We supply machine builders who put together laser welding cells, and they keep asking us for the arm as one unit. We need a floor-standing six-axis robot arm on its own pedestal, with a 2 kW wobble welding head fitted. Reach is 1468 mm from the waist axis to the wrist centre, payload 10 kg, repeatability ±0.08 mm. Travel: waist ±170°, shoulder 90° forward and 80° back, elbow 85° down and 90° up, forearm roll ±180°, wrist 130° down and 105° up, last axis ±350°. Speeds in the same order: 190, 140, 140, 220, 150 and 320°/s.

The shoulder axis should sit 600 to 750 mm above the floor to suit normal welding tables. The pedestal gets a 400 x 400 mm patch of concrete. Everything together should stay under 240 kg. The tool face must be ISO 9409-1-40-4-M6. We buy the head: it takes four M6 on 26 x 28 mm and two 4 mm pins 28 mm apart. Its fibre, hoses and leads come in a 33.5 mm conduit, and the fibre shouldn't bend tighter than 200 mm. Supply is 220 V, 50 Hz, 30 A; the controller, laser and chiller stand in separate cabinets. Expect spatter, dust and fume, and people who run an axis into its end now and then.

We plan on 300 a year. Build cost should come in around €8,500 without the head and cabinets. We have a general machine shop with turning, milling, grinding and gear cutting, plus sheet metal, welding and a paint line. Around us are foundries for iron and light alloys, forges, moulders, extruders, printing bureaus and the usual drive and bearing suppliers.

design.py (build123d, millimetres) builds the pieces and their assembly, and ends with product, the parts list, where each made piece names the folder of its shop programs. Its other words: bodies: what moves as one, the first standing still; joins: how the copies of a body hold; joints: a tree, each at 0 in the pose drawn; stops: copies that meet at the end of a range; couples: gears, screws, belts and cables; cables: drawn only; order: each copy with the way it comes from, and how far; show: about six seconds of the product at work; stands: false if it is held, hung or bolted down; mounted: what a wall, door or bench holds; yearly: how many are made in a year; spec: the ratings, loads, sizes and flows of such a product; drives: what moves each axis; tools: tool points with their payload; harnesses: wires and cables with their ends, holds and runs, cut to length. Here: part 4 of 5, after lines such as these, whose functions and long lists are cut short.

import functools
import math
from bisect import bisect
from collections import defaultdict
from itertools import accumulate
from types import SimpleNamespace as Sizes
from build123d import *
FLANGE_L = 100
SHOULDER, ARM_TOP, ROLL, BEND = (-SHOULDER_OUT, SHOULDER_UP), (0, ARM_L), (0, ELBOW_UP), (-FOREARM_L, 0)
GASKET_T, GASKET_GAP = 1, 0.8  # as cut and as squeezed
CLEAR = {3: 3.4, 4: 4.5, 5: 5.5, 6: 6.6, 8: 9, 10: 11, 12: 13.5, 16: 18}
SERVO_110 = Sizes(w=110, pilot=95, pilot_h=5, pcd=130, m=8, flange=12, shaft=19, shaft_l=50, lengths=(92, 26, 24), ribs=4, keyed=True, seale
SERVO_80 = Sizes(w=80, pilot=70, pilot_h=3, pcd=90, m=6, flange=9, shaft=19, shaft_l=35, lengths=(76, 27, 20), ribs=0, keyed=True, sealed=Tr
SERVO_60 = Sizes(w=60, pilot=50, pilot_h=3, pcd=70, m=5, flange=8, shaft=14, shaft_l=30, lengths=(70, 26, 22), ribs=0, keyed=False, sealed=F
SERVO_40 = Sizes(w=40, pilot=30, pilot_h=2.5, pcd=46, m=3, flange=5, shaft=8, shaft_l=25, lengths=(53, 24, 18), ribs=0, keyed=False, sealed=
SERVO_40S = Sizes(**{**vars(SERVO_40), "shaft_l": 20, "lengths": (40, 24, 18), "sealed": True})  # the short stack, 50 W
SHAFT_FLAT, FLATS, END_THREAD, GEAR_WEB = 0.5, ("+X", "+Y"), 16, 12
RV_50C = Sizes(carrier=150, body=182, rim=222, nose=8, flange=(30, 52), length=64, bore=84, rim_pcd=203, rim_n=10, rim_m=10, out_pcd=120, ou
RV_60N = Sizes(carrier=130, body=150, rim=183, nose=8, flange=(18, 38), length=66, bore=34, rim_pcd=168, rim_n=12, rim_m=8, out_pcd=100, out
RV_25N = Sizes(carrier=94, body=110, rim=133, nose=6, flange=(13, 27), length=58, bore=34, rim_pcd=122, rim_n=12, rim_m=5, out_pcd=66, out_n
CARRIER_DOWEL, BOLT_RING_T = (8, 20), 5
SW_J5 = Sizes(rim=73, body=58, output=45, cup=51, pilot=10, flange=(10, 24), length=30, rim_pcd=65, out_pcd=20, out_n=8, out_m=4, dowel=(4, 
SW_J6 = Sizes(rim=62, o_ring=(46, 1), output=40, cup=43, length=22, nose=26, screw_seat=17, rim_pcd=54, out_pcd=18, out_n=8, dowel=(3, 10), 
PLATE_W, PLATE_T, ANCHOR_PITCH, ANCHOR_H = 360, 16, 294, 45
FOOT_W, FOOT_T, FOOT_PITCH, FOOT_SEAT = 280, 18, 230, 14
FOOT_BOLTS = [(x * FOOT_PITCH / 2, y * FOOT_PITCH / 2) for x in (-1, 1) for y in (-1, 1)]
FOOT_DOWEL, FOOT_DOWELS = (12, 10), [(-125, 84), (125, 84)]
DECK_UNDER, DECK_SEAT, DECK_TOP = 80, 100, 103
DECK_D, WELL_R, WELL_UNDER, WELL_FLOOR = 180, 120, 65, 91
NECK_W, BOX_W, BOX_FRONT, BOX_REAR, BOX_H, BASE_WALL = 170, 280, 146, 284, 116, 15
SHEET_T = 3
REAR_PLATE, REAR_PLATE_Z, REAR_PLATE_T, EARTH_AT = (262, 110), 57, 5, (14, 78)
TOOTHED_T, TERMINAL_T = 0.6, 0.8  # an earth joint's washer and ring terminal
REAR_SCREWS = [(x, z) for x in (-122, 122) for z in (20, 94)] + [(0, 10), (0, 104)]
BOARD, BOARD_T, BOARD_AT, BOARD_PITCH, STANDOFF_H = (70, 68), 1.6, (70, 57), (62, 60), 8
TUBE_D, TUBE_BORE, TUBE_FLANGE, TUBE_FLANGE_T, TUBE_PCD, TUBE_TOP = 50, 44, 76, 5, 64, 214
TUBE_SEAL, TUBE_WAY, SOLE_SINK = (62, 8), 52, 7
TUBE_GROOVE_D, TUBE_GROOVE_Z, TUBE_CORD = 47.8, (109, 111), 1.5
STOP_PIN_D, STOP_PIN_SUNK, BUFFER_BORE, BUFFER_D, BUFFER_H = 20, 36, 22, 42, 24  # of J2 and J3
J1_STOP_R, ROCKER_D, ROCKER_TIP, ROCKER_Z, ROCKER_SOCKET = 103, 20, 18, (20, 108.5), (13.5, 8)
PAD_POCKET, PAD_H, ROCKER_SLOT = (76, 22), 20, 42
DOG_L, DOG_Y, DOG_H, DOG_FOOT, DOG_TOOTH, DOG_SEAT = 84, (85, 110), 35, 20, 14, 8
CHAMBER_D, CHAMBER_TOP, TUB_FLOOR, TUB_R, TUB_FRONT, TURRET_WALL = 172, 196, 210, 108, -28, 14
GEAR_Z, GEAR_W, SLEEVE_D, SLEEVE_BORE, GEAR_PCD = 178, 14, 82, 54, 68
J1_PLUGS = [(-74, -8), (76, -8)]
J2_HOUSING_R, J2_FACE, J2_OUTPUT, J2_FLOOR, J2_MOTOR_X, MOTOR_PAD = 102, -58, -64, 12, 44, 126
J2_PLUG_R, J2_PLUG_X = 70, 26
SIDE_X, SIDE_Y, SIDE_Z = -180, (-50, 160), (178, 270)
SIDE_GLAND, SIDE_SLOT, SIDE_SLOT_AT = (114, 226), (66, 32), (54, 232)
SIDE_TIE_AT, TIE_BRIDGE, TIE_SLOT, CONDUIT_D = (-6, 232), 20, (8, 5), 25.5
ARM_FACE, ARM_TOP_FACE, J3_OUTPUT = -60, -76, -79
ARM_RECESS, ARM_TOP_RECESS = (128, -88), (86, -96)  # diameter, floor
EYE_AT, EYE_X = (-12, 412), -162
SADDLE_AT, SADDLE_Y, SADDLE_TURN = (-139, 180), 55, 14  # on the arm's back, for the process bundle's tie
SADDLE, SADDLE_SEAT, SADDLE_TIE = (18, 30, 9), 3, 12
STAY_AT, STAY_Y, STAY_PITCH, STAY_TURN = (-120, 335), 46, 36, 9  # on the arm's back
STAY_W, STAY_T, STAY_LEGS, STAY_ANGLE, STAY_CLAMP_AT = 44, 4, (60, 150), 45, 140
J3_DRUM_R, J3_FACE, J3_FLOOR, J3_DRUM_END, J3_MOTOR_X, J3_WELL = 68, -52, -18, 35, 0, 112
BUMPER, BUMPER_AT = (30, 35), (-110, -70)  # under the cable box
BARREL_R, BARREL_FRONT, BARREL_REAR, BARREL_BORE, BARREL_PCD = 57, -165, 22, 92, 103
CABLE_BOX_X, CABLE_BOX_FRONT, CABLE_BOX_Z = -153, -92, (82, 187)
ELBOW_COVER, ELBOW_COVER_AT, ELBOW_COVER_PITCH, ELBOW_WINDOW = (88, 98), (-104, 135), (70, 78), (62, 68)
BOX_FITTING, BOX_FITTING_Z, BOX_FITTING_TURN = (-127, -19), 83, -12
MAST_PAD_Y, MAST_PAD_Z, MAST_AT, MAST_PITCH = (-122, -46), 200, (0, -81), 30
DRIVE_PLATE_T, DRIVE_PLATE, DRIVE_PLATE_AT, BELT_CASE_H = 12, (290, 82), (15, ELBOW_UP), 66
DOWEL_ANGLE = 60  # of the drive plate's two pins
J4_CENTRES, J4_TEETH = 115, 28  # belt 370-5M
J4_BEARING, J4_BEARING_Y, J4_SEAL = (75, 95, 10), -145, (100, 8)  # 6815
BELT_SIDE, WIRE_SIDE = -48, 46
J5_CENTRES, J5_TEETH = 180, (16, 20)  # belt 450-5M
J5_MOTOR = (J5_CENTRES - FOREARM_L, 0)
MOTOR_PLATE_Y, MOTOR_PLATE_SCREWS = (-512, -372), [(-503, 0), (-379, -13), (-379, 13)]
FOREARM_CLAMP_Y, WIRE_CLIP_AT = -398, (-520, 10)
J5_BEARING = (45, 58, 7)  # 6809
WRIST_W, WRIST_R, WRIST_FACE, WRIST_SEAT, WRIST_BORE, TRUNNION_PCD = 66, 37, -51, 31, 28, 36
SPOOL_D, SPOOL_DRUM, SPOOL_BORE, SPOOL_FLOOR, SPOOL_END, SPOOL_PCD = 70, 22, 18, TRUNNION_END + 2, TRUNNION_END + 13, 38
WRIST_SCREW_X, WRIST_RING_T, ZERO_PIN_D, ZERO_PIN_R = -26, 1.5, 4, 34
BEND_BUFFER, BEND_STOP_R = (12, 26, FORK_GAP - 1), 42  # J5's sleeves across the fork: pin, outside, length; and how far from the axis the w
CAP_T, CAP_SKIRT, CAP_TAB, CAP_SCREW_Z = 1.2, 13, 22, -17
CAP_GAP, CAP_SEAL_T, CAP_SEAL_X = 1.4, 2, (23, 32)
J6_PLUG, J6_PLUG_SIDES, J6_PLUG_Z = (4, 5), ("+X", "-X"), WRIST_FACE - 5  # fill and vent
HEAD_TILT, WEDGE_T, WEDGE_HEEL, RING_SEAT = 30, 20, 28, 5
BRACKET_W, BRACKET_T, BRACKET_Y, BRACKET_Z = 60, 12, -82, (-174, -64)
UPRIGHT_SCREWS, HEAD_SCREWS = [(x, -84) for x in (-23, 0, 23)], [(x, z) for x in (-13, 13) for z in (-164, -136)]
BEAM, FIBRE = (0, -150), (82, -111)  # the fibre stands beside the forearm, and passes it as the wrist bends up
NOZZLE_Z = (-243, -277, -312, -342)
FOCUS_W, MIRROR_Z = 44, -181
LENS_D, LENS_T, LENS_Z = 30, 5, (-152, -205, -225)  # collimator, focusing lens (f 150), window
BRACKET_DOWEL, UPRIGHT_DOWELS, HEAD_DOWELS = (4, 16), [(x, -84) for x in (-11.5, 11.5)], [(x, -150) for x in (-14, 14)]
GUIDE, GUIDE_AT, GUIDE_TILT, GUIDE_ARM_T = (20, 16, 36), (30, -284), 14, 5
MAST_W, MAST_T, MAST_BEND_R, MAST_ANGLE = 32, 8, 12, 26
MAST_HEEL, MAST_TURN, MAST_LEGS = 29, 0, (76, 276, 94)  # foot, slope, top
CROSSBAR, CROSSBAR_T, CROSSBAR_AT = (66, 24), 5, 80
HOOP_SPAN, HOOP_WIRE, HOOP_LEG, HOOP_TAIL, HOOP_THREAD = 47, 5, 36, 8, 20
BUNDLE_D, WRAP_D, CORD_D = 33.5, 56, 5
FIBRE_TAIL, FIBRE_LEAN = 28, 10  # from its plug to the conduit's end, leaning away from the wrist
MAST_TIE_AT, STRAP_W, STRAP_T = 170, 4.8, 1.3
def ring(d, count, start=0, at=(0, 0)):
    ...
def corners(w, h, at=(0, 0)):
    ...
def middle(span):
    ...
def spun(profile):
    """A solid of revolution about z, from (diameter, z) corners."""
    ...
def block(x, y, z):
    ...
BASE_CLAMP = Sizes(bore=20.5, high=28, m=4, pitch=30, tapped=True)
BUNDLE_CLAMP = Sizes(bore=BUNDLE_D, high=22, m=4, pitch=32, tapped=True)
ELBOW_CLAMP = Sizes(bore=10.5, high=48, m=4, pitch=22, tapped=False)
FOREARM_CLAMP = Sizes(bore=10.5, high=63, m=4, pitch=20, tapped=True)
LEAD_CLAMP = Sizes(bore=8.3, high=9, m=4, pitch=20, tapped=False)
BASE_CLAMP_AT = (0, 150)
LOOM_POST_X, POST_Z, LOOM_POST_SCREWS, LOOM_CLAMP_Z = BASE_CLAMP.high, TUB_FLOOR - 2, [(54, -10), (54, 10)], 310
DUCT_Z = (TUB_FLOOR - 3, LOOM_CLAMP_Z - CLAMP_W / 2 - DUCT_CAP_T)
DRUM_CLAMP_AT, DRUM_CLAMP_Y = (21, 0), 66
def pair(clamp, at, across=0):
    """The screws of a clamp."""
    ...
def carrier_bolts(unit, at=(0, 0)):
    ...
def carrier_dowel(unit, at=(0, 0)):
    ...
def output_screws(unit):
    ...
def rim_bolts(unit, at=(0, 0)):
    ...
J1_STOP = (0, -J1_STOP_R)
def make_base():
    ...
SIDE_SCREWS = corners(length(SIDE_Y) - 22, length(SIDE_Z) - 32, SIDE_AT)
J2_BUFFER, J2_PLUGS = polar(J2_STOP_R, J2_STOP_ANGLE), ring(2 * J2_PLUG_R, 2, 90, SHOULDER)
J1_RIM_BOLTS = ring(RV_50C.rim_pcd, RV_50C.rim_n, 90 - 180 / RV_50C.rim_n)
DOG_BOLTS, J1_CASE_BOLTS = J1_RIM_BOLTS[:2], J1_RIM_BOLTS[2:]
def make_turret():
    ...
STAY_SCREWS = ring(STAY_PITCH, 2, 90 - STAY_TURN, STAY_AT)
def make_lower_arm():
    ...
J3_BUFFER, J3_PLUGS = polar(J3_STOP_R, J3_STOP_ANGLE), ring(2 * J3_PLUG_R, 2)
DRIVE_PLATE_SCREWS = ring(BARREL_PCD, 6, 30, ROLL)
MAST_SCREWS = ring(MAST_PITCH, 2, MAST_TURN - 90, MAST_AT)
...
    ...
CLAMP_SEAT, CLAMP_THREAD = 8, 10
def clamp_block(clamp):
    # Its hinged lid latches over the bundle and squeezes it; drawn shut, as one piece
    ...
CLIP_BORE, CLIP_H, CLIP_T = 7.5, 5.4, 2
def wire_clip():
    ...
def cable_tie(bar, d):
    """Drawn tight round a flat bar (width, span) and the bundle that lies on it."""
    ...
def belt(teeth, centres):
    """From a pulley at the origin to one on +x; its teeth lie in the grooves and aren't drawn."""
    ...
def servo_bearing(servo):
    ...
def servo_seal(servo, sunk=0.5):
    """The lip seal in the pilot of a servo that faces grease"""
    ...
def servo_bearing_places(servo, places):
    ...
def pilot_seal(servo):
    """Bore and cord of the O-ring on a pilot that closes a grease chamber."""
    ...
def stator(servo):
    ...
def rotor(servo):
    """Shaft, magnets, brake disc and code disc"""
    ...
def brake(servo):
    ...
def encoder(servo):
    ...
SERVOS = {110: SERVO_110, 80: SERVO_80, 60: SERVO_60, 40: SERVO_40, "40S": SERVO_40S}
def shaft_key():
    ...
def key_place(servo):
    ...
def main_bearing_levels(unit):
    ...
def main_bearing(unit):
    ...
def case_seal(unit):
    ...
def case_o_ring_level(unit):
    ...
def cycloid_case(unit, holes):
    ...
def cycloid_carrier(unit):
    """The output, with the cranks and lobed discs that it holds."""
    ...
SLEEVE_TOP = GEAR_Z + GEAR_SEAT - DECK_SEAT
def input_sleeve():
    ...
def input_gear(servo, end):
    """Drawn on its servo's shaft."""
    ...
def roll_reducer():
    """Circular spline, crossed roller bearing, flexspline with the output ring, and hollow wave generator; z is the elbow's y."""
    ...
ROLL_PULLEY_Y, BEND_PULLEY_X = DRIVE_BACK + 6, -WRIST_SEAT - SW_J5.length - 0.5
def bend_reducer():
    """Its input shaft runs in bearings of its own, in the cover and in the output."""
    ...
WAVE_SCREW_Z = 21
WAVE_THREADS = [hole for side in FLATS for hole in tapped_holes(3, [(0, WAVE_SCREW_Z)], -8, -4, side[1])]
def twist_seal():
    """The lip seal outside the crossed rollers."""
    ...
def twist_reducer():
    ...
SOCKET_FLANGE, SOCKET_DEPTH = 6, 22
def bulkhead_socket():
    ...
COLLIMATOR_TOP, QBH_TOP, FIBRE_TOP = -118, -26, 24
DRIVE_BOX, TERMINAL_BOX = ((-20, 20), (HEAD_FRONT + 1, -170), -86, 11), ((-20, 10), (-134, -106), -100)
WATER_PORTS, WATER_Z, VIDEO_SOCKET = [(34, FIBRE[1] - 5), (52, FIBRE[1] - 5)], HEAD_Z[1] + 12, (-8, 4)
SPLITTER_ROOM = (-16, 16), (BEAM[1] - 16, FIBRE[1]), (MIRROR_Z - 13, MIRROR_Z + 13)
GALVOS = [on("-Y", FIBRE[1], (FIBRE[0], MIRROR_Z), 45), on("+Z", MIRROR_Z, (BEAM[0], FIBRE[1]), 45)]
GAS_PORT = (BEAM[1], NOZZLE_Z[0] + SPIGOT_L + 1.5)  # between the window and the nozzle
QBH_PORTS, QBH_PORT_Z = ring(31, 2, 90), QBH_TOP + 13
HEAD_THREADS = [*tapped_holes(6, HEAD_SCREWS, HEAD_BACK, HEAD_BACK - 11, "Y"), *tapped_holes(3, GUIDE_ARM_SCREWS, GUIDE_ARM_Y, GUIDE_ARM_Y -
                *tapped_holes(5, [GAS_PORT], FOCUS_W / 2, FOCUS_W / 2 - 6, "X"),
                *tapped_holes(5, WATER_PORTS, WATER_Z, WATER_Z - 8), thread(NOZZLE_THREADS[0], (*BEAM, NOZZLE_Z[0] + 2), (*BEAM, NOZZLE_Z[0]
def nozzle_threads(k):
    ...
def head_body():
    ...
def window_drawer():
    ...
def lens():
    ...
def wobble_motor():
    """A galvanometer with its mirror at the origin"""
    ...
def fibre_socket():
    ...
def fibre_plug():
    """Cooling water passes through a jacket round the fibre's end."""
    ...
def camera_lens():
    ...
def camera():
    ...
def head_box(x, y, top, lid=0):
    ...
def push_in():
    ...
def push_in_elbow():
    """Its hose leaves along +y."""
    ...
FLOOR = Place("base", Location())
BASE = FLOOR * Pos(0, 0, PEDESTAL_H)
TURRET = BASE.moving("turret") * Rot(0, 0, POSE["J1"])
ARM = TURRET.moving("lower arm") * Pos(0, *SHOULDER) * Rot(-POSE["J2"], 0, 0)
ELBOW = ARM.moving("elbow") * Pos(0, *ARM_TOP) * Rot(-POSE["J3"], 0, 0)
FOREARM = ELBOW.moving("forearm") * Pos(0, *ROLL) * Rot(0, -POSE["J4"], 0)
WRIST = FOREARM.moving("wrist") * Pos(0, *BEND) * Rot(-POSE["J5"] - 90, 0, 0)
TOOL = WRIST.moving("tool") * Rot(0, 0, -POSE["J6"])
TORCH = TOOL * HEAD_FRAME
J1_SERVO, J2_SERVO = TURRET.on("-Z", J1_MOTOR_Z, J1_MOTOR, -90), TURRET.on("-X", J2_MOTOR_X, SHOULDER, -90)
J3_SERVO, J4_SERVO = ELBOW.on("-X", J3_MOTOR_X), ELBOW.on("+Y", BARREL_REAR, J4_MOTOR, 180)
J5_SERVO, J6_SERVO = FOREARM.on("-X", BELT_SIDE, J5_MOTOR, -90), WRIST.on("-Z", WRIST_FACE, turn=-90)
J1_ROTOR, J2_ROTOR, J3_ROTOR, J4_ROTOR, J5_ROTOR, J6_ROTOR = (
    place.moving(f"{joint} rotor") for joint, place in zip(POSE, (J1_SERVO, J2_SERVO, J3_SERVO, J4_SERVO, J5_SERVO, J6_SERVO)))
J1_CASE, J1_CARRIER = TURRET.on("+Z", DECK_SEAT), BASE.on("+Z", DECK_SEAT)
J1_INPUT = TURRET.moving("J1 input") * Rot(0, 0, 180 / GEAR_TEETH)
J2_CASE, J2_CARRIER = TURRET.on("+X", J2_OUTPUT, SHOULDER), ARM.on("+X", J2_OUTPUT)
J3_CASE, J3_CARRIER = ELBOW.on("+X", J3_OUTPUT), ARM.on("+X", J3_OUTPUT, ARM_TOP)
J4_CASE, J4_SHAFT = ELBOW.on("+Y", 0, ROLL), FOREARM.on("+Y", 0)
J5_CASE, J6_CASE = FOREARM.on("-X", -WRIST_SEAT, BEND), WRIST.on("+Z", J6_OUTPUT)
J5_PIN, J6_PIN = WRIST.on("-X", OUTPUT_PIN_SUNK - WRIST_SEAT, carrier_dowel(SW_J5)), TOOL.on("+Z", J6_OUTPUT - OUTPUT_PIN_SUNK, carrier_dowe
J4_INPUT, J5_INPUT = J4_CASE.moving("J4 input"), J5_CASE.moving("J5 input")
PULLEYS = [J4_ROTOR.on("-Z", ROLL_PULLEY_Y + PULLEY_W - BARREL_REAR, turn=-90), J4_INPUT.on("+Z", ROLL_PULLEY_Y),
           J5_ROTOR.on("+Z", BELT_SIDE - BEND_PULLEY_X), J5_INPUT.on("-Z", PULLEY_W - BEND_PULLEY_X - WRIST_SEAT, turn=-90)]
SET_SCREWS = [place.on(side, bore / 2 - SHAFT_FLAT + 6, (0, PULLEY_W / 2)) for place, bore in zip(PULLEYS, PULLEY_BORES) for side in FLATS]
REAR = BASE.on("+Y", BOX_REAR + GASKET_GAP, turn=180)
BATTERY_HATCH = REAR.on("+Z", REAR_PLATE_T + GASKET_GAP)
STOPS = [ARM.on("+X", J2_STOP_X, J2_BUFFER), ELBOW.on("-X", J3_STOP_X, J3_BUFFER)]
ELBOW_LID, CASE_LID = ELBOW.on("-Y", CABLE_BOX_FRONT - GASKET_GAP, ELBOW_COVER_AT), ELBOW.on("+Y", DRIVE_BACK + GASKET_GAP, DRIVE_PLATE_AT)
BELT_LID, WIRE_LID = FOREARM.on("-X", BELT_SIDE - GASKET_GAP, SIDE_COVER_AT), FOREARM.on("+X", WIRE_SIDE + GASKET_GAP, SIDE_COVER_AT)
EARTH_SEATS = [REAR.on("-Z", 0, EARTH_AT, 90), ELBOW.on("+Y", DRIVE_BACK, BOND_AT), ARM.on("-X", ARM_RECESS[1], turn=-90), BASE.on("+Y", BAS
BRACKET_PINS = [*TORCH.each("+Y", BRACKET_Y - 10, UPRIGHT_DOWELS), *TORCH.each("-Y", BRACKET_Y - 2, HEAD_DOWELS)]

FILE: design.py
MAST_FOOT = ELBOW.on("+Z", MAST_PAD_Z, MAST_AT, MAST_TURN - 90) * Pos(-MAST_HEEL, 0, 0)
MAST_TIE = MAST_FOOT * leg_places(MAST)[1][0] * Pos(MAST_TIE_AT, 0, 0)
MAST_TOP = MAST_FOOT * leg_places(MAST)[2][0] * Pos(CROSSBAR_AT, 0, MAST_T)
ARM_SADDLE, STAY_FOOT = ARM.on("+Y", SADDLE_Y, SADDLE_AT, 180 + SADDLE_TURN), ARM.on("+Y", STAY_Y, STAY_AT, STAY_TURN - 90) * Pos(-STAY_LEGS[0] / 2, 0, 0)
STAY_CLAMP = (STAY_FOOT * leg_places(BUNDLE_STAY)[1][0]).on("+Z", STAY_T, (STAY_CLAMP_AT, 0), -90)
ARM_TIE = ARM_SADDLE.on("+Z", 0, (0, SADDLE_TIE), -90)
OPTICS, COLLIMATOR = TORCH.on("+Z", 0, BEAM), TORCH.on("+Z", 0, FIBRE)
GUIDE_BLOCK = TORCH * GUIDE_FRAME
BUNDLE_END = COLLIMATOR.on("+Z", FIBRE_TOP) * Rot(FIBRE_LEAN / 2, 0, 0) * Pos(0, 0, FIBRE_TAIL) * Rot(FIBRE_LEAN / 2, 0, 0)
HOSE_FITTINGS = [*TORCH.each("+Z", WATER_Z, WATER_PORTS), GUIDE_BLOCK * GUIDE_INLET * Rot(0, 0, 30), *COLLIMATOR.each("+Z", QBH_PORT_Z, QBH_PORTS)]
GAS_ELBOW = TORCH.on("+X", FOCUS_W / 2, GAS_PORT)
LOOM_CLAMPS = [BASE.on("+Z", BASE_WALL, BASE_CLAMP_AT), TURRET.on("-X", LOOM_POST_X, (0, LOOM_CLAMP_Z))]
SIDE_TIE = TURRET.on("-X", SIDE_X - SHEET_T, SIDE_TIE_AT)
BOX_INLET = ELBOW.on("-Z", BOX_FITTING_Z, BOX_FITTING, BOX_FITTING_TURN)
ROLL_CLAMP, DRUM_CLAMP = ELBOW.on("+Y", DRIVE_BACK, ELBOW_CLAMP_AT, 90), ELBOW.on("+Y", DRUM_CLAMP_Y, DRUM_CLAMP_AT)
WRIST_CLAMP, WIRE_CLIP = FOREARM.on("+X", BELT_SIDE, (FOREARM_CLAMP_Y, 0), 90), FOREARM.on("+X", WIRE_SIDE, WIRE_CLIP_AT, 180)

# ================================================================ the parts list, which the assembly fills
IRON, CAST_ALUMINIUM, ALUMINIUM = "cast iron", "aluminium A356", "aluminium 6061-T6"  # the foundry delivers the A356 links heat treated to T6
DUCTILE_IRON = "ductile iron"  # EN-GJS-500-7, for the casting that carries the shoulder's stops
STEEL, SHEET_STEEL, SHAFT_STEEL = "mild steel S235", "steel DC01", "steel C45"
RED, BLACK, ZINC, BLACKENED, GREY, BRASS = "#e03a20 paint", "#161616 paint", "zinc steel", "blackened steel", "#6f6b60 paint", "brass"
STRONG_STEEL, TOUGH_STEEL, YELLOW_ZINC, RUBBER = "structural steel S355", "alloy steel 42CrMo4", "#b5983f zinc steel", "rubber NBR"  # 42CrMo4 bar comes quenched and tempered
LAMINATE, NYLON = "phenolic laminate", "PA12"
PIECES, PLACES, BODIES = {}, {}, defaultdict(list, base=[])


def listed(name, shape, places, entry):
    PIECES[name] = entry
    for number, place in enumerate(places, 1):
        PLACES[f"{name}-{number}"] = place
        BODIES[place.body].append(f"{name}-{number}")
    return [place.location * shape for place in places]


def made(name, shape, places, material, finish, **more):
    return listed(name, shape, places, {"folder": name.lower().replace(" ", "_"), "material": material, "finish": finish, **more})


def bought(name, shape, places, what, finish="steel", **more):
    return listed(name, shape, places, {"bought": what, "finish": finish, **more})


def screws(name, size, places, finish=BLACKENED):
    standard, m, long = size.replace(" M", " ").replace("x", " ").split()
    return bought(name, screw(standard, int(m), int(long)), places, size, finish)


def rubber(name, shape, places, what, **more):
    return bought(name, shape, places, what, "black rubber", material=RUBBER, **more)


def clamps(name, clamp, places):
    threads = tapped_holes(clamp.m, pair(clamp, (0, 0)), 0, CLAMP_THREAD) if clamp.tapped else []
    return bought(name, clamp_block(clamp), places, f"hinged cable clamp block, bore {clamp.bore}, centre height {clamp.high}, 2 x M{clamp.m} at {clamp.pitch}", "black plastic",
                  material="PA6", threads=threads)

def clamp_screws(clamp, places, wall=None):
    """From above, or from below through a wall."""
    return [seated for place in places for seated in place.each(*(("+Z", CLAMP_SEAT) if wall is None else ("-Z", -wall)), pair(clamp, (0, 0)))]


# frame: watts, grams, stators, rotors
SERVO_FITS = {110: (1800, 6800, [J1_SERVO, J2_SERVO], [J1_ROTOR, J2_ROTOR]), 80: (750, 3200, [J3_SERVO], [J3_ROTOR]),
              60: (400, 1600, [J4_SERVO], [J4_ROTOR]), 40: (100, 550, [J5_SERVO], [J5_ROTOR]), "40S": (50, 450, [J6_SERVO], [J6_ROTOR])}


def servo_part(frame, part):
    servo, (watts, grams, fixed, turning) = SERVOS[frame], SERVO_FITS[frame]
    end = tapped_holes(6, [(0, 0)], servo.shaft_l, servo.shaft_l - END_THREAD) if servo.keyed else []
    shape, places, share, finish, threads = {
        "stator": (stator, fixed, 0.55, BLACK, []), "rotor": (rotor, turning, 0.24, "steel", end), "brake": (brake, fixed, 0.15, BLACK, []),
        "encoder": (encoder, fixed, 0.04, "black plastic", []), "oil seal": (servo_seal, fixed, 0.001, "black rubber", []),
        "bearing": (servo_bearing, servo_bearing_places(servo, fixed), 0.01, "steel", [])}[part]
    return bought(f"Servo {frame} {part}", shape(servo), places, f"AC servo motor 220 V {watts} W, {servo.w} frame, with {'oil seal, ' * servo.sealed}24 V brake and absolute encoder",
                  finish, grams=max(round(share * grams), 1), threads=threads)


def servo_screws(servo, *places):
    return [seated for place in places for seated in place.each("-Z", -servo.flange, ring(servo.pcd, 4, 45))]


def gaskets(name, shape, *lids):
    return made(name, shape, [lid.on("+Z", -GASKET_GAP) for lid in lids], RUBBER, "black rubber")


def cover_screws(cover, lid):
    return lid.each("+Z", cover.high - cover.sunk, cover.screws)


def urethane(name, shape, places, what, **more):
    return bought(name, shape, places, f"polyurethane {what}, 95 Shore A", "black rubber", material="TPU", **more)


def main_bearings(unit, case):
    return [case.on("+Z", z) for z in main_bearing_levels(unit)]


def carrier_threads(unit):
    return tapped_holes(unit.out_m, carrier_bolts(unit), 0, 2 * unit.out_m)


J1_UNIT, J2_UNIT, J3_UNIT = "hollow cycloidal reducer 50C, 32.54:1", "cycloidal reducer 60N, 121:1", "cycloidal reducer 25N, 121:1"
J4_UNIT, J5_UNIT, J6_UNIT = "hollow strain wave reducer size 20, 80:1", "flat strain wave reducer size 20, 80:1", "flat strain wave reducer size 17, 100:1"
HEAD = "wobble laser welding head 2 kW with QBH socket and camera"

if __name__ == "__main__":
    roll, bend, twist = roll_reducer(), bend_reducer(), twist_reducer()
    roll_bearing, trunnion_bearing = bearing_rings(*J4_BEARING), bearing_rings(*J5_BEARING)
    anchors = corners(ANCHOR_PITCH, ANCHOR_PITCH)
    side_tie = cable_tie((TIE_BRIDGE, (-SHEET_T, 0)), CONDUIT_D)
    arm_tie = cable_tie((SADDLE[0], (SADDLE_SEAT + 1, SADDLE[2])), BUNDLE_D)
    assembly = Compound(children=[
        *made("Pedestal plate", make_pedestal_plate(), [FLOOR], STEEL, BLACK),  # Pedestal plate
        *made("Pedestal top", make_pedestal_top(), [BASE.on("+Z", -PLATE_T)], STEEL, BLACK),  # Pedestal top
        *made("Column", make_column(), [FLOOR.on("+Z", PLATE_T)], STEEL, BLACK),  # Column
        *bought("Anchor", spun([*shank(12, ANCHOR_H), (0, 0)]), FLOOR.each("-Z", 0, anchors), f"ROD M12x{ANCHOR_H}", YELLOW_ZINC),  # Anchor
        *bought("Anchor washer", collar(13, 24, 0, 2.5), FLOOR.each("+Z", PLATE_T, anchors), "ISO7089 M12", YELLOW_ZINC),  # Anchor washer
        *bought("Anchor nut", nut(12, 18, 10.8), FLOOR.each("+Z", PLATE_T + 2.5, anchors), "ISO4032 M12", YELLOW_ZINC),  # Anchor nut

        *made("Base", make_base(), [BASE], IRON, RED),  # Base
        *bought("Foot dowel", dowel(12, 20), [BASE.on("+Z", -10, FOOT_DOWELS[0])], "ISO2338 12x20"),  # Foot dowel
        *bought("Foot diamond pin", diamond_pin(12, 20), [BASE.on("+Z", -10, FOOT_DOWELS[1])], "diamond locating pin 12 x 20, hardened and ground, press shank"),  # Foot diamond pin
        *screws("Foot bolt", "ISO4017 M16x30", BASE.each("+Z", FOOT_SEAT, FOOT_BOLTS), YELLOW_ZINC),  # Foot bolt
        *made("Connector plate", make_connector_plate(), [REAR], STEEL, ZINC),  # Connector plate
        *gaskets("Connector gasket", make_connector_gasket(), REAR.on("+Z", 0, (0, REAR_PLATE_Z))),  # Connector gasket
        *screws("Connector plate screw", "ISO7380 M5x12", REAR.each("+Z", REAR_PLATE_T, REAR_SCREWS)),  # Connector plate screw
        *bought("Bulkhead socket", bulkhead_socket(), REAR.each("+Z", REAR_PLATE_T, SOCKETS), "heavy-duty connector 10B, bulkhead housing, 42 contacts 10 A 250 V", "grey paint", grams=160),  # Bulkhead socket
        *screws("Socket screw", "ISO4762 M4x10", REAR.each("+Z", REAR_PLATE_T + SOCKET_FLANGE, SOCKET_SCREWS)),  # Socket screw
        *screws("Earth stud", "ISO4762 M5x12", [REAR.on("+Z", REAR_PLATE_T, EARTH_AT)], BRASS),  # Earth stud
        *bought("Earth washer", toothed_washer(), EARTH_SEATS, "toothed lock washer DIN 6798 A 5.3", ZINC),  # Earth washer
        *screws("Bond screw", "ISO4762 M5x8", [place.on("+Z", TOOTHED_T + TERMINAL_T) for place in EARTH_SEATS[1:]], BRASS),  # Bond screw
        *bought("Earth nut", nut(5, 8, 4.7), [EARTH_SEATS[0].on("+Z", TOOTHED_T + TERMINAL_T)], "ISO4032 M5", BRASS),  # Earth nut
        *made("Battery hatch", make_battery_hatch(), [BATTERY_HATCH], STEEL, ZINC),  # Battery hatch
        *gaskets("Hatch gasket", make_hatch_gasket(), BATTERY_HATCH.on("+Z", 0, BOARD_AT)),  # Hatch gasket
        *screws("Hatch screw", "ISO7380 M4x10", BATTERY_HATCH.each("+Z", REAR_PLATE_T, HATCH_SCREWS)),  # Hatch screw
        *bought("Board spacer", spacer(), BATTERY_HATCH.each("-Z", 0, BOARD_SCREWS), "hex spacer M3 x 8, male-female", BRASS, threads=SPACER_THREADS),  # Board spacer
        *made("Battery board", make_battery_board(), [BATTERY_HATCH.on("-Z", -STANDOFF_H, BOARD_AT)], "FR4", "green plastic"),  # Battery board
        *screws("Board screw", "ISO4762 M3x6", BATTERY_HATCH.each("-Z", -STANDOFF_H - BOARD_T, BOARD_SCREWS)),  # Board screw
        *clamps("Loom clamp", BASE_CLAMP, LOOM_CLAMPS),  # Loom clamp
        *screws("Base clamp screw", "ISO4762 M4x16", clamp_screws(BASE_CLAMP, LOOM_CLAMPS[:1], BASE_WALL - SOLE_SINK)),  # Base clamp screw
        *made("Cable tube", make_cable_tube(), [BASE], SHAFT_STEEL, BLACKENED),  # Cable tube
        *screws("Cable tube screw", "ISO4762 M5x12", BASE.each("-Z", DECK_UNDER - TUBE_FLANGE_T, ring(TUBE_PCD, 4))),  # Cable tube screw
        *rubber("Tube O-ring", o_ring(TUBE_GROOVE_D, TUBE_CORD), [BASE.on("+Z", middle(TUBE_GROOVE_Z))], "ORING 47.5x1.5"),  # Tube O-ring
        *made("Stop pin", make_stop_pin(), STOPS, TOUGH_STEEL, BLACKENED),  # Stop pin
        *urethane("Buffer", collar(BUFFER_BORE, BUFFER_D, 0, BUFFER_H), STOPS, f"sleeve {BUFFER_BORE} x {BUFFER_D} x {BUFFER_H}"),  # Buffer
        *urethane("Bumper", bumper(), [ELBOW.on("-Z", CABLE_BOX_Z[0], BUMPER_AT)], "bump stop 30 x 35 with steel stud M8 x 10", threads=stud(8, 10)),  # Bumper
        *made("Stop rocker", make_stop_rocker(), [BASE.on("+Z", ROCKER_Z[0], J1_STOP)], TOUGH_STEEL, BLACKENED),  # Stop rocker
        *urethane("Stop pad", stop_pad(), BASE.each("+Z", WELL_FLOOR - PAD_H, ring(PAD_POCKET[0] - PAD_L, 2, 0, J1_STOP)), "buffer block 28 x 22 x 20"),  # Stop pad
        *bought("Carrier dowel", diamond_pin(*CARRIER_DOWEL), [place.on("+Z", -10, carrier_dowel(unit)) for place, unit in ((J1_CARRIER, RV_50C), (J2_CARRIER, RV_60N), (J3_CARRIER, RV_25N))], "diamond locating pin 8 x 20, hardened and ground, press shank"),  # Carrier dowel

        *bought("J1 case", cycloid_case(RV_50C, J1_RIM_BOLTS), [J1_CASE], J1_UNIT, BLACKENED, grams=5400),  # J1 case
        *bought("J1 carrier", cycloid_carrier(RV_50C), [J1_CARRIER], J1_UNIT, grams=6900, threads=carrier_threads(RV_50C)),  # J1 carrier
        *bought("J1 main bearing", main_bearing(RV_50C), main_bearings(RV_50C, J1_CASE), J1_UNIT, grams=330),  # J1 main bearing
        *rubber("J1 oil seal", case_seal(RV_50C), [J1_CASE], J1_UNIT, grams=40),  # J1 oil seal
        *bought("J1 input sleeve", input_sleeve(), [J1_INPUT.on("+Z", DECK_SEAT)], J1_UNIT, grams=1600, threads=tapped_holes(5, ring(GEAR_PCD, 6), SLEEVE_TOP, SLEEVE_TOP - 13)),  # J1 input sleeve
        *rubber("J1 O-ring", o_ring(RV_50C.body - 3, 2), [J1_CASE.on("+Z", case_o_ring_level(RV_50C))], "ORING 179x2"),  # J1 O-ring
        *screws("J1 case bolt", "ISO4762 M10x40", J1_CASE.each("-Z", RV_50C.flange[0], J1_CASE_BOLTS)),  # J1 case bolt
        *screws("J1 carrier bolt", "ISO4762 M12x40", BASE.each("-Z", DECK_UNDER, carrier_bolts(RV_50C))),  # J1 carrier bolt
        *made("Stop dog", make_stop_dog(), [J1_CASE.on("+Z", RV_50C.flange[0])], TOUGH_STEEL, BLACKENED),  # Stop dog
        *screws("Stop dog bolt", "ISO4762 M10x45", J1_CASE.each("-Z", RV_50C.flange[0] - DOG_SEAT, DOG_BOLTS)),  # Stop dog bolt
        *made("Centre gear", make_centre_gear(), [J1_INPUT.on("+Z", GEAR_Z)], TOUGH_STEEL, "steel"),  # Centre gear
        *screws("Centre gear screw", "ISO4762 M5x16", J1_INPUT.each("+Z", GEAR_Z + GEAR_SCREW_SEAT, ring(GEAR_PCD, 6))),  # Centre gear screw
        *made("Pinion", make_pinion(), [J1_ROTOR], TOUGH_STEEL, "steel"),  # Pinion
        *bought("Pinion washer", collar(CLEAR[6], 28, 0, 3), [J1_ROTOR.on("+Z", PINION_Z[1])], "shaft end washer 6.6 x 28 x 3"),  # Pinion washer
        *screws("Pinion screw", "ISO4762 M6x20", [J1_ROTOR.on("+Z", PINION_Z[1] + 3)]),  # Pinion screw

        *made("Turret", make_turret(), [TURRET], DUCTILE_IRON, RED),  # Turret
        *rubber("Tube seal", lip_seal(TUBE_D, *TUBE_SEAL), [TURRET.on("-Z", CHAMBER_TOP + TUBE_SEAL[1])], "lip seal 50 x 62 x 8"),  # Tube seal
        *bought("Grease plug", screw("ISO4026", 8, 8), [*TURRET.each("+Z", TUB_FLOOR, J1_PLUGS), *TURRET.each("+X", J2_PLUG_X, J2_PLUGS), *ELBOW.each("+X", J3_MOTOR_X, J3_PLUGS)], "screw plug DIN 906 M8x1", threads=stud(8, 8, 1)),  # Grease plug
        *made("Loom duct", make_loom_duct(), [TURRET.on("+Z", DUCT_Z[0])], LAMINATE, "black plastic"),  # Loom duct
        *rubber("Duct cap", duct_cap(), [TURRET.on("+Z", DUCT_Z[1])], "slit end grommet for a 55 x 2 tube, hole 20.5"),  # Duct cap
        *made("Loom post", make_loom_post(), [TURRET.on("+Z", POST_Z, (POST_END, 0), 180)], SHEET_STEEL, ZINC),  # Loom post
        *screws("Loom post screw", "ISO4762 M5x10", TURRET.each("+Z", POST_Z + POST_T, LOOM_POST_SCREWS)),  # Loom post screw
        *screws("Post clamp screw", "ISO4762 M4x12", clamp_screws(BASE_CLAMP, LOOM_CLAMPS[1:], POST_T)),  # Post clamp screw
        *made("Side plate", make_side_plate(), [TURRET.on("+X", SIDE_X - SHEET_T)], SHEET_STEEL, ZINC),  # Side plate
        *screws("Side plate screw", "ISO7380 M5x10", TURRET.each("-X", SIDE_X - SHEET_T, SIDE_SCREWS)),  # Side plate screw
        *bought("Gland", gland(), [TURRET.on("-X", SIDE_X - SHEET_T, SIDE_GLAND)], "cable gland M32 x 1.5 with blanking plug", "#b4b6b2 plastic", material="PA6", threads=stud(32, 11, 1.5)),  # Gland
        *bought("Gland nut", nut(32, 40, 6), [TURRET.on("+X", SIDE_X, SIDE_GLAND)], "lock nut M32 x 1.5", "#b4b6b2 plastic", material="PA6", threads=[thread(32, (0, 0, 0), (0, 0, 6), pitch=1.5)]),  # Gland nut
        *rubber("Slot grommet", slot_grommet(), [TURRET.on("+X", SIDE_X - SHEET_T, SIDE_SLOT_AT)], "oval grommet for a 66 x 32 hole in 3 sheet"),  # Slot grommet
        *bought("Side tie", side_tie, [SIDE_TIE], f"cable tie {STRAP_W} x 200", "white plastic", material="PA6", flexible=True),  # Side tie
        *servo_part(110, "stator"),  # Servo 110 stator
        *servo_part(110, "rotor"),  # Servo 110 rotor
        *servo_part(110, "bearing"),  # Servo 110 bearing
        *servo_part(110, "brake"),  # Servo 110 brake
        *servo_part(110, "encoder"),  # Servo 110 encoder
        *servo_part(110, "oil seal"),  # Servo 110 oil seal
        *rubber("Servo 110 O-ring", o_ring(*pilot_seal(SERVO_110)), [place.on("+Z", SERVO_110.pilot_h / 2) for place in (J1_SERVO, J2_SERVO)], "ORING 92x2"),  # Servo 110 O-ring
        *screws("J1 servo screw", "ISO4762 M8x25", servo_screws(SERVO_110, J1_SERVO)),  # J1 servo screw
        *screws("J2 servo screw", "ISO4762 M8x25", servo_screws(SERVO_110, J2_SERVO), ZINC),  # J2 servo screw
        *bought("Shaft key", shaft_key(), [J1_ROTOR * key_place(SERVO_110), J2_ROTOR * key_place(SERVO_110), J3_ROTOR * key_place(SERVO_80)], "parallel key DIN 6885 A 6 x 6 x 22"),  # Shaft key

        *bought("J2 case", cycloid_case(RV_60N, rim_bolts(RV_60N)), [J2_CASE], J2_UNIT, BLACKENED, grams=2400),  # J2 case
        *bought("J2 carrier", cycloid_carrier(RV_60N), [J2_CARRIER], J2_UNIT, grams=5600, threads=carrier_threads(RV_60N)),  # J2 carrier
        *bought("J2 main bearing", main_bearing(RV_60N), main_bearings(RV_60N, J2_CASE), J2_UNIT, grams=270),  # J2 main bearing
        *rubber("J2 oil seal", case_seal(RV_60N), [J2_CASE], J2_UNIT, grams=30),  # J2 oil seal
        *bought("J2 input gear", input_gear(SERVO_110, J2_MOTOR_X - J2_OUTPUT - 12), [J2_ROTOR], J2_UNIT, grams=330),  # J2 input gear
        *rubber("J2 O-ring", o_ring(RV_60N.body - 3, 2), [J2_CASE.on("+Z", case_o_ring_level(RV_60N))], "ORING 147x2"),  # J2 O-ring
        *screws("Input gear screw", "ISO4762 M6x25", [J2_ROTOR.on("+Z", SERVO_110.shaft_l + GEAR_WEB), J3_ROTOR.on("+Z", SERVO_80.shaft_l + GEAR_WEB)]),  # Input gear screw
        *screws("J2 case bolt", "ISO4762 M8x35", J2_CASE.each("-Z", RV_60N.flange[0], rim_bolts(RV_60N))),  # J2 case bolt
        *made("Shoulder bolt ring", make_shoulder_bolt_ring(), [ARM.on("-X", ARM_RECESS[1])], SHAFT_STEEL, BLACKENED),  # Shoulder bolt ring
        *screws("J2 carrier bolt", "ISO4762 M10x45", ARM.each("-X", ARM_RECESS[1] - BOLT_RING_T, carrier_bolts(RV_60N))),  # J2 carrier bolt

        *made("Lower arm", make_lower_arm(), [ARM], CAST_ALUMINIUM, RED),  # Lower arm
        *bought("Guide ring", guide_ring(), [ARM.on("-X", EYE_X, EYE_AT)], "ring screw M5, eye 30", BLACKENED, threads=stud(5, 8)),  # Guide ring
        *made("Bundle stay", make_bundle_stay(), [STAY_FOOT], SHEET_STEEL, BLACK),  # Bundle stay
        *screws("Stay screw", "ISO7380 M5x12", ARM.each("+Y", STAY_Y + STAY_T, STAY_SCREWS)),  # Stay screw
        *clamps("Bundle clamp", BUNDLE_CLAMP, [STAY_CLAMP]),  # Bundle clamp
        *screws("Bundle clamp screw", "ISO4762 M4x12", clamp_screws(BUNDLE_CLAMP, [STAY_CLAMP], STAY_T)),  # Bundle clamp screw
        *bought("Tie saddle", tie_saddle(), [ARM_SADDLE], "cable tie saddle for M5", "black plastic", material="PA6"),  # Tie saddle
        *screws("Saddle screw", "ISO7380 M5x10", [ARM_SADDLE.on("+Z", SADDLE_SEAT)]),  # Saddle screw
        *bought("Arm tie", arm_tie, [ARM_TIE], f"cable tie {STRAP_W} x 200", "white plastic", material="PA6", flexible=True),  # Arm tie

        *bought("J3 case", cycloid_case(RV_25N, rim_bolts(RV_25N)), [J3_CASE], J3_UNIT, BLACK, grams=1100),  # J3 case
        *bought("J3 carrier", cycloid_carrier(RV_25N), [J3_CARRIER], J3_UNIT, grams=2100, threads=carrier_threads(RV_25N)),  # J3 carrier
        *bought("J3 main bearing", main_bearing(RV_25N), main_bearings(RV_25N, J3_CASE), J3_UNIT, grams=180),  # J3 main bearing
        *rubber("J3 oil seal", case_seal(RV_25N), [J3_CASE], J3_UNIT, grams=20),  # J3 oil seal
        *bought("J3 input gear", input_gear(SERVO_80, J3_MOTOR_X - J3_OUTPUT - 9), [J3_ROTOR], J3_UNIT, grams=220),  # J3 input gear
        *rubber("J3 O-ring", o_ring(RV_25N.body - 3, 2), [J3_CASE.on("+Z", case_o_ring_level(RV_25N))], "ORING 107x2"),  # J3 O-ring
        *screws("J3 case bolt", "ISO4762 M5x25", J3_CASE.each("-Z", RV_25N.flange[0], rim_bolts(RV_25N))),  # J3 case bolt
        *made("Elbow bolt ring", make_elbow_bolt_ring(), [ARM.on("-X", ARM_TOP_RECESS[1], ARM_TOP)], SHAFT_STEEL, BLACKENED),  # Elbow bolt ring
        *screws("J3 carrier bolt", "ISO4762 M8x35", ARM.each("-X", ARM_TOP_RECESS[1] - BOLT_RING_T, carrier_bolts(RV_25N, ARM_TOP))),  # J3 carrier bolt
        *servo_part(80, "stator"),  # Servo 80 stator
        *servo_part(80, "rotor"),  # Servo 80 rotor
        *servo_part(80, "bearing"),  # Servo 80 bearing
        *servo_part(80, "brake"),  # Servo 80 brake
        *servo_part(80, "encoder"),  # Servo 80 encoder
        *servo_part(80, "oil seal"),  # Servo 80 oil seal
        *rubber("Servo 80 O-ring", o_ring(*pilot_seal(SERVO_80)), [J3_SERVO.on("+Z", SERVO_80.pilot_h / 2)], "ORING 68.5x1"),  # Servo 80 O-ring
        *screws("J3 servo screw", "ISO4762 M6x20", servo_screws(SERVO_80, J3_SERVO)),  # J3 servo screw

        *made("Elbow housing", make_elbow_housing(), [ELBOW], CAST_ALUMINIUM, RED),  # Elbow housing
        *gaskets("Elbow gasket", make_elbow_gasket(), ELBOW_LID),  # Elbow gasket
        *made("Elbow cover", make_elbow_cover(), [ELBOW_LID], SHEET_STEEL, BLACK),  # Elbow cover
        *screws("Elbow cover screw", "ISO7380 M4x10", ELBOW_LID.each("+Z", SHEET_T, corners(*ELBOW_COVER_PITCH)), ZINC),  # Elbow cover screw
        *bought("Conduit fitting", conduit_fitting(), [BOX_INLET], "snap-in elbow, 45 degrees, for size 19 conduit, hole 32", "black plastic", material="PA6"),  # Conduit fitting
        *rubber("Grommet", grommet(), [ELBOW * LEAD_EXIT.location], "grommet 16 x 12"),  # Grommet
        *clamps("Lead clamp", LEAD_CLAMP, [DRUM_CLAMP]),  # Lead clamp
        *screws("Lead clamp screw", "ISO4762 M4x14", clamp_screws(LEAD_CLAMP, [DRUM_CLAMP])),  # Lead clamp screw
        *made("Drive plate", make_drive_plate(), [ELBOW.on("-Y", DRIVE_BACK)], ALUMINIUM, BLACK),  # Drive plate
        *bought("Drive plate dowel", dowel(5, 14), ELBOW.each("+Y", BARREL_REAR - 7, DRIVE_PLATE_DOWELS[:1]), "ISO2338 5x14"),  # Drive plate dowel
        *bought("Drive plate diamond pin", diamond_pin(5, 14), [ELBOW.on("+Y", BARREL_REAR - 7, DRIVE_PLATE_DOWELS[1], -DOWEL_ANGLE)], "diamond locating pin 5 x 14, hardened and ground, press shank"),  # Drive plate diamond pin
        *screws("Drive plate screw", "ISO4762 M5x16", ELBOW.each("+Y", DRIVE_BACK - PLATE_SINK, DRIVE_PLATE_SCREWS)),  # Drive plate screw
        *clamps("Roll clamp", ELBOW_CLAMP, [ROLL_CLAMP]),  # Roll clamp
        *screws("Roll clamp screw", "ISO4762 M4x16", clamp_screws(ELBOW_CLAMP, [ROLL_CLAMP])),  # Roll clamp screw
        *gaskets("Belt case gasket", make_belt_case_gasket(), CASE_LID),  # Belt case gasket
        *made("Belt case", make_belt_case(), [CASE_LID], CAST_ALUMINIUM, RED),  # Belt case
        *screws("Belt case screw", "ISO4762 M4x70", cover_screws(BELT_CASE, CASE_LID)),  # Belt case screw

        *servo_part(60, "stator"),  # Servo 60 stator
        *servo_part(60, "rotor"),  # Servo 60 rotor
        *servo_part(60, "bearing"),  # Servo 60 bearing
        *servo_part(60, "brake"),  # Servo 60 brake
        *servo_part(60, "encoder"),  # Servo 60 encoder

        *screws("J4 servo screw", "ISO4762 M5x25", J4_SERVO.each("+Z", DRIVE_PLATE_T, ring(SERVO_60.pcd, 4, 45))),  # J4 servo screw
        *bought("J4 servo nut", nut(5, 8, 4.7), servo_screws(SERVO_60, J4_SERVO), "ISO4032 M5", BLACKENED),  # J4 servo nut
        *bought("J4 circular spline", roll.case, [J4_CASE], J4_UNIT, grams=480, threads=tapped_holes(4, J4_SPLINE_SCREWS, J4_SEAT, J4_SEAT - 9)),  # J4 circular spline
        *bought("J4 crossed rollers", roll.rollers, [J4_CASE], J4_UNIT, grams=80),  # J4 crossed rollers
        *bought("J4 flexspline", roll.output, [J4_SHAFT], J4_UNIT, grams=610, threads=tapped_holes(3, ring(SLEEVE_PCD, 4), J4_OUTPUT - 3, J4_OUTPUT + 4)),  # J4 flexspline
        *bought("J4 wave generator", roll.wave, [J4_INPUT], J4_UNIT, grams=230),  # J4 wave generator
        *screws("J4 spline screw", "ISO4762 M4x16", J4_CASE.each("+Z", DRIVE_BACK, J4_SPLINE_SCREWS)),  # J4 spline screw
        *screws("J4 output screw", "ISO4762 M4x30", J4_SHAFT.each("+Z", J4_MIDDLE, J4_OUTPUT_SCREWS)),  # J4 output screw
        *made("Roll shaft", make_roll_shaft(), [J4_SHAFT], SHAFT_STEEL, "steel"),  # Roll shaft
        *screws("Roll shaft screw", "ISO4762 M6x25", J4_SHAFT.each("+Z", SHAFT_NOSE + SHAFT_WEB, SHAFT_SCREWS)),  # Roll shaft screw
        *made("Loom sleeve", make_loom_sleeve(), [J4_SHAFT], "acetal (POM)", "white plastic"),  # Loom sleeve
        *screws("Loom sleeve screw", "ISO4762 M3x8", J4_SHAFT.each("-Z", SLEEVE_FLANGE, ring(SLEEVE_PCD, 4))),  # Loom sleeve screw
        *bought("Roll bearing inner", roll_bearing[0], [J4_SHAFT.on("-Z", J4_BEARING_Y)], "ball bearing 6815-2RS", grams=85),  # Roll bearing inner
        *bought("Roll bearing outer", roll_bearing[1], [J4_CASE.on("-Z", J4_BEARING_Y)], "ball bearing 6815-2RS", grams=65),  # Roll bearing outer
        *rubber("Roll seal", lip_seal(J4_BEARING[0], *J4_SEAL), [J4_CASE.on("+Z", BARREL_FRONT)], "lip seal 75 x 100 x 8"),  # Roll seal
        *made("Roll motor pulley", make_roll_motor_pulley(), PULLEYS[:1], ALUMINIUM, "aluminium"),  # Roll motor pulley
        *made("Roll pulley", make_roll_pulley(), PULLEYS[1:2], ALUMINIUM, "aluminium"),  # Roll pulley
        *rubber("Roll belt", belt((J4_TEETH, J4_TEETH), J4_CENTRES), [J4_CASE.on("+Z", ROLL_PULLEY_Y)], "timing belt HTD 370-5M-9"),  # Roll belt
        *screws("Pulley set screw", "ISO4026 M4x6", SET_SCREWS[:4]),  # Pulley set screw
        *screws("Bend set screw", "ISO4026 M3x6", SET_SCREWS[4:]),  # Bend set screw

        *made("Forearm", make_forearm(), [FOREARM], CAST_ALUMINIUM, RED),  # Forearm
        *gaskets("Side gasket", make_side_gasket(), BELT_LID, WIRE_LID),  # Side gasket
        *made("Belt cover", make_belt_cover(), [BELT_LID], CAST_ALUMINIUM, RED),  # Belt cover
        *screws("Belt cover screw", "ISO4762 M4x35", cover_screws(BELT_COVER, BELT_LID)),  # Belt cover screw
        *made("Wire cover", make_wire_cover(), [WIRE_LID], CAST_ALUMINIUM, RED),  # Wire cover
        *screws("Wire cover screw", "ISO4762 M4x25", cover_screws(WIRE_COVER, WIRE_LID)),  # Wire cover screw
        *made("Motor plate", make_motor_plate(), [FOREARM.on("+X", BELT_SIDE - SHEET_T)], SHEET_STEEL, ZINC),  # Motor plate
        *screws("Motor plate screw", "ISO7380 M4x10", FOREARM.each("-X", BELT_SIDE - SHEET_T, MOTOR_PLATE_SCREWS)),  # Motor plate screw
        *clamps("Forearm clamp", FOREARM_CLAMP, [WRIST_CLAMP]),  # Forearm clamp
        *screws("Forearm clamp screw", "ISO7380 M4x12", clamp_screws(FOREARM_CLAMP, [WRIST_CLAMP], SHEET_T)),  # Forearm clamp screw
        *bought("Wire clip", wire_clip(), [WIRE_CLIP], f"P-clip {CLIP_BORE} for M4", "white plastic", material="PA6"),  # Wire clip
        *screws("Wire clip screw", "ISO7380 M4x10", [WIRE_CLIP.on("+Z", CLIP_T)]),  # Wire clip screw
        *servo_part(40, "stator"),  # Servo 40 stator
        *servo_part(40, "rotor"),  # Servo 40 rotor
        *servo_part(40, "bearing"),  # Servo 40 bearing
        *servo_part(40, "brake"),  # Servo 40 brake
        *servo_part(40, "encoder"),  # Servo 40 encoder
        *servo_part("40S", "stator"),  # Servo 40S stator
        *servo_part("40S", "rotor"),  # Servo 40S rotor
        *servo_part("40S", "bearing"),  # Servo 40S bearing
        *servo_part("40S", "brake"),  # Servo 40S brake
        *servo_part("40S", "encoder"),  # Servo 40S encoder
        *servo_part("40S", "oil seal"),  # Servo 40S oil seal
        *rubber("Servo 40S O-ring", o_ring(*pilot_seal(SERVO_40S)), [J6_SERVO.on("+Z", SERVO_40S.pilot_h / 2)], "ORING 28.5x1"),  # Servo 40S O-ring
        *screws("J5 servo screw", "ISO4762 M3x8", servo_screws(SERVO_40, J5_SERVO)),  # J5 servo screw
        *made("Bend motor pulley", make_bend_motor_pulley(), PULLEYS[2:3], ALUMINIUM, "aluminium"),  # Bend motor pulley
        *made("Bend pulley", make_bend_pulley(), PULLEYS[3:], ALUMINIUM, "aluminium"),  # Bend pulley
        *rubber("Bend belt", belt(J5_TEETH, J5_CENTRES), [FOREARM.on("-X", BEND_PULLEY_X, J5_MOTOR, 180)], "timing belt HTD 450-5M-9"),  # Bend belt
        *bought("J5 circular spline", bend.case, [J5_CASE], J5_UNIT, grams=390),  # J5 circular spline
        *bought("J5 crossed rollers", bend.rollers, [J5_CASE], J5_UNIT, grams=20),  # J5 crossed rollers
        *bought("J5 flexspline", bend.output, [WRIST.on("-X", -WRIST_SEAT)], J5_UNIT, grams=130, threads=tapped_holes(4, output_screws(SW_J5), 0, 8.6)),  # J5 flexspline
        *bought("J5 wave generator", bend.wave, [J5_INPUT], J5_UNIT, grams=110),  # J5 wave generator
        *screws("J5 spline screw", "ISO4762 M3x20", J5_CASE.each("+Z", SW_J5.flange[1], ring(SW_J5.rim_pcd, 8, 22.5))),  # J5 spline screw
        *made("Wrist bolt ring", make_wrist_bolt_ring(), [WRIST.on("+X", WRIST_SCREW_X, turn=180 / SW_J5.out_n)], SHAFT_STEEL, BLACKENED),  # Wrist bolt ring
        *screws("J5 output screw", "ISO4762 M4x14", WRIST.each("+X", WRIST_SCREW_X + WRIST_RING_T, output_screws(SW_J5))),  # J5 output screw
        *bought("Trunnion bearing inner", trunnion_bearing[0], [WRIST.on("-X", WIRE_SIDE)], "ball bearing 6809-2RS", grams=23),  # Trunnion bearing inner
        *bought("Trunnion bearing outer", trunnion_bearing[1], [FOREARM.on("-X", WIRE_SIDE, BEND)], "ball bearing 6809-2RS", grams=17),  # Trunnion bearing outer
        *made("Trunnion", make_trunnion(), [WRIST.on("+X", 0)], SHAFT_STEEL, "steel"),  # Trunnion
        *screws("Trunnion screw", "ISO4762 M3x20", WRIST.each("+X", TRUNNION_SEAT, ring(TRUNNION_PCD, 4, 45))),  # Trunnion screw
        *made("Wire spool", make_wire_spool(), [WRIST.on("+X", 0)], NYLON, "white plastic"),  # Wire spool
        *screws("Spool screw", "ISO10642 M3x8", WRIST.each("+X", SPOOL_FLOOR, SPOOL_SCREWS)),  # Spool screw
        *made("Bend stop pin", make_bend_stop_pin(), FOREARM.each("+X", 0, BEND_BUFFERS), TOUGH_STEEL, BLACKENED),  # Bend stop pin
        *urethane("Bend buffer", collar(BEND_BUFFER[0] - 0.1, BEND_BUFFER[1], 0, BEND_BUFFER[2]), FOREARM.each("+X", -BEND_BUFFER[2] / 2, BEND_BUFFERS), f"sleeve {BEND_BUFFER[0]} x {BEND_BUFFER[1]} x {BEND_BUFFER[2]}"),  # Bend buffer

        *made("Wrist housing", make_wrist_housing(), [WRIST], CAST_ALUMINIUM, RED),  # Wrist housing
        *bought("Wrist diamond pin", diamond_pin(*SW_J5.dowel), [J5_PIN], "diamond locating pin 4 x 10, hardened and ground, press shank"),  # Wrist diamond pin
        *made("Wrist cap", make_wrist_cap(), [WRIST.on("+Y", -WRIST_R - CAP_T, (0, -CAP_TAB), -90)], SHEET_STEEL, RED),  # Wrist cap
        *bought("Cap seal", cap_seal(), [WRIST.on("+X", x) for x in (-CAP_SEAL_X[1], CAP_SEAL_X[0])], "self-adhesive EPDM sponge tape 9 x 2", "black rubber", material="foam"),  # Cap seal
        *screws("Wrist cap screw", "ISO7380 M3x6", [WRIST.on(side, sign * (WRIST_R + CAP_T), (0, CAP_SCREW_Z)) for side, sign in (("-Y", -1), ("+Y", 1))]),  # Wrist cap screw
        *made("Motor ring", make_motor_ring(), [WRIST], ALUMINIUM, RED),  # Motor ring
        *bought("Ring dowel", dowel(3, 10), [WRIST.on("+Z", WRIST_FACE - 4.5, J6_DOWELS[0])], "ISO2338 3x10"),  # Ring dowel
        *bought("Ring diamond pin", diamond_pin(3, 10), [WRIST.on("+Z", WRIST_FACE - 4.5, J6_DOWELS[1], 90)], "diamond locating pin 3 x 10, hardened and ground, press shank"),  # Ring diamond pin
        *screws("J6 servo screw", "ISO4762 M3x10", servo_screws(SERVO_40S, J6_SERVO)),  # J6 servo screw
        *bought("J6 circular spline", twist.case, [J6_CASE], J6_UNIT, RED, grams=300),  # J6 circular spline
        *bought("J6 crossed rollers", twist.rollers, [J6_CASE], J6_UNIT, grams=20),  # J6 crossed rollers
        *rubber("J6 oil seal", twist_seal(), [J6_CASE], J6_UNIT, grams=1),  # J6 oil seal
        *rubber("J6 O-ring", o_ring(*SW_J6.o_ring), [J6_CASE.on("+Z", SW_J6.nose - 0.4 * SW_J6.o_ring[1])], "ORING 46x1"),  # J6 O-ring
        *bought("J6 grease plug", screw("ISO4026", *J6_PLUG), [WRIST * port * Pos(0, 0, -0.2) for port in J6_PORTS], "screw plug M4 x 5 with thread sealant", threads=stud(*J6_PLUG)),  # J6 grease plug
        *bought("J6 flexspline", twist.output, [TOOL.on("+Z", J6_OUTPUT)], J6_UNIT, grams=95, threads=tapped_holes(3, output_screws(SW_J6), 0, 7)),  # J6 flexspline
        *bought("J6 wave generator", twist.wave, [J6_ROTOR.on("-Z", WRIST_FACE - J6_OUTPUT, turn=90)], J6_UNIT, grams=45, threads=WAVE_THREADS),  # J6 wave generator
        *screws("Wave set screw", "ISO4026 M3x4", [J6_ROTOR.on(side, SERVO_40S.shaft / 2 - SHAFT_FLAT + 4, (0, WRIST_FACE - J6_OUTPUT - WAVE_SCREW_Z)) for side in FLATS]),  # Wave set screw
        *screws("J6 spline screw", "ISO4762 M3x35", WRIST.each("-Z", RING_FACE - SW_J6.screw_seat, J6_SCREWS)),  # J6 spline screw
        *made("Tool flange", make_tool_flange(), [TOOL], SHAFT_STEEL, BLACKENED),  # Tool flange
        *bought("Flange diamond pin", diamond_pin(*SW_J6.dowel), [J6_PIN], "diamond locating pin 3 x 10, hardened and ground, press shank"),  # Flange diamond pin
        *screws("J6 output screw", "ISO4762 M3x10", TOOL.each("-Z", TOOL_WEB, output_screws(SW_J6))),  # J6 output screw

        *made("Centring ring", make_centring_ring(), [TOOL.on("+Z", -FLANGE_L - RING_SEAT)], SHAFT_STEEL, "steel"),  # Centring ring
        *bought("Tool dowel", dowel(6, 12), [TOOL.on("+Z", -FLANGE_L - 6.5, TOOL_DOWEL)], "ISO2338 6x12"),  # Tool dowel
        *made("Bracket foot", make_bracket_foot(), [TOOL], ALUMINIUM, "aluminium"),  # Bracket foot
        *screws("Tool screw", "ISO4762 M6x20", TOOL.each("-Z", WEDGE_SEAT, TOOL_SCREWS)),  # Tool screw
        *made("Bracket upright", make_bracket_upright(), [TORCH.on("-Y", BRACKET_Y)], ALUMINIUM, "aluminium"),  # Bracket upright
        *screws("Upright screw", "ISO4762 M5x20", TORCH.each("-Y", BRACKET_Y - BRACKET_T / 2, UPRIGHT_SCREWS), ZINC),  # Upright screw
        *bought("Bracket dowel", dowel(*BRACKET_DOWEL), BRACKET_PINS[::2], "ISO2338 4x16"),  # Bracket dowel
        *bought("Bracket diamond pin", diamond_pin(*BRACKET_DOWEL), BRACKET_PINS[1::2], "diamond locating pin 4 x 16, hardened and ground, press shank"),  # Bracket diamond pin
        *screws("Head screw", "ISO4762 M6x20", TORCH.each("+Y", BRACKET_Y, HEAD_SCREWS)),  # Head screw
        *bought("Head body", head_body(), [TORCH], HEAD, GREY, grams=1300, threads=HEAD_THREADS),  # Head body
        *bought("Window drawer", window_drawer(), [OPTICS], HEAD, "#3c3a36 paint", grams=40),  # Window drawer
        *bought("Lens", lens(), [COLLIMATOR.on("+Z", LENS_Z[0]), OPTICS.on("+Z", LENS_Z[1]), OPTICS.on("+Z", LENS_Z[2])], HEAD, "clear", material="glass", grams=8),  # Lens
        *bought("First wobble mirror", wobble_motor(), [TORCH * GALVOS[0]], HEAD, grams=13),  # First wobble mirror
        *bought("Second wobble mirror", wobble_motor(), [TORCH * GALVOS[1]], HEAD, grams=13),  # Second wobble mirror
        *bought("Beam splitter", block((-15, 15), (-1, 1), SPLITTER_ROOM[0]), [TORCH.on("+X", 0, (BEAM[1], MIRROR_Z), 45)], HEAD, "clear", material="glass", grams=5),  # Beam splitter
        *bought("Fibre socket", fibre_socket(), [COLLIMATOR], HEAD, "aluminium", grams=210),  # Fibre socket
        *bought("Fibre plug", fibre_plug(), [COLLIMATOR], HEAD, "stainless steel", grams=140, threads=tapped_holes(5, QBH_PORTS, QBH_PORT_Z, QBH_PORT_Z - 6)),  # Fibre plug
        *bought("Camera lens", camera_lens(), [OPTICS], HEAD, "#3c3a36 paint", grams=180),  # Camera lens
        *bought("Camera", camera(), [OPTICS], HEAD, "#8c1420 paint", grams=150),  # Camera
        *bought("Mirror drive box", head_box(*DRIVE_BOX), [TORCH], HEAD, "#9296a0 paint", grams=220),  # Mirror drive box
        *bought("Terminal box", head_box(*TERMINAL_BOX), [TORCH], HEAD, BLACK, grams=120),  # Terminal box
        *bought("Hose fitting", push_in(), HOSE_FITTINGS, "push-in fitting M5 for 6 hose", "chrome", grams=8, threads=stud(5, 4)),  # Hose fitting
        *bought("Gas elbow", push_in_elbow(), [GAS_ELBOW], "push-in swivel elbow M5 for 6 hose", "black plastic", grams=8, threads=stud(5, 4)),  # Gas elbow
        *made("Upper nozzle", make_upper_nozzle(), [OPTICS.on("+Z", NOZZLE_Z[0])], ALUMINIUM, "#4a4234 anodised aluminium", threads=nozzle_threads(0)),  # Upper nozzle
        *made("Lower nozzle", make_lower_nozzle(), [OPTICS.on("+Z", NOZZLE_Z[1])], ALUMINIUM, "#4a4234 anodised aluminium", threads=nozzle_threads(1)),  # Lower nozzle
        *made("Nozzle tip", make_nozzle_tip(), [OPTICS.on("+Z", NOZZLE_Z[2])], "copper", "copper", threads=nozzle_threads(2)),  # Nozzle tip
        *made("Guide arm", make_guide_arm(), [TORCH.on("-Y", GUIDE_ARM_Y + GUIDE_ARM_T)], STRONG_STEEL, ZINC),  # Guide arm
        *screws("Guide arm screw", "ISO4762 M3x10", TORCH.each("+Y", GUIDE_ARM_Y + GUIDE_ARM_T, GUIDE_ARM_SCREWS)),  # Guide arm screw
        *made("Guide block", make_guide_block(), [GUIDE_BLOCK], ALUMINIUM, "aluminium"),  # Guide block
        *bought("Thumb screw", thumb_screw(), [GUIDE_BLOCK.on("-Y", -THUMB_L - GUIDE_BORE / 2, THUMB_AT)], "knurled thumb screw M4 x 10 with all-round polyamide locking coat DIN 267-28", "#5a1420 paint", material=ALUMINIUM, threads=stud(4, THUMB_L)),  # Thumb screw
        *screws("Guide block screw", "ISO4762 M3x10", TORCH.each("+Y", GUIDE_ARM_Y + GUIDE_ARM_T, GUIDE_SCREWS)),  # Guide block screw

        *made("Mast", make_mast(), [MAST_FOOT], STRONG_STEEL, BLACK),  # Mast
        *screws("Mast screw", "ISO4762 M8x20", ELBOW.each("+Z", MAST_PAD_Z + MAST_T, MAST_SCREWS)),  # Mast screw
        *bought("Mast tie", cable_tie((MAST_W, (0, MAST_T)), CORD_D), [MAST_TIE], f"cable tie {STRAP_W} x 200", "white plastic", material="PA6", flexible=True),  # Mast tie
        *made("Crossbar", make_crossbar(), [MAST_TOP], STEEL, BLACK),  # Crossbar
        *screws("Crossbar screw", "ISO7380 M5x20", MAST_TOP.each("+Z", CROSSBAR_T, CROSSBAR_SCREWS), ZINC),  # Crossbar screw
        *bought("Crossbar nut", nut(5, 8, 4.7), MAST_TOP.each("-Z", -MAST_T, CROSSBAR_SCREWS), "ISO4032 M5", ZINC),  # Crossbar nut
        *made("Hoop", make_hoop(), [MAST_TOP.on("+Z", -HOOP_TAIL)], TOUGH_STEEL, BLACKENED, threads=[thread(5, (*at, 0), (*at, HOOP_THREAD), True) for at in HOOP_ENDS]),  # Hoop
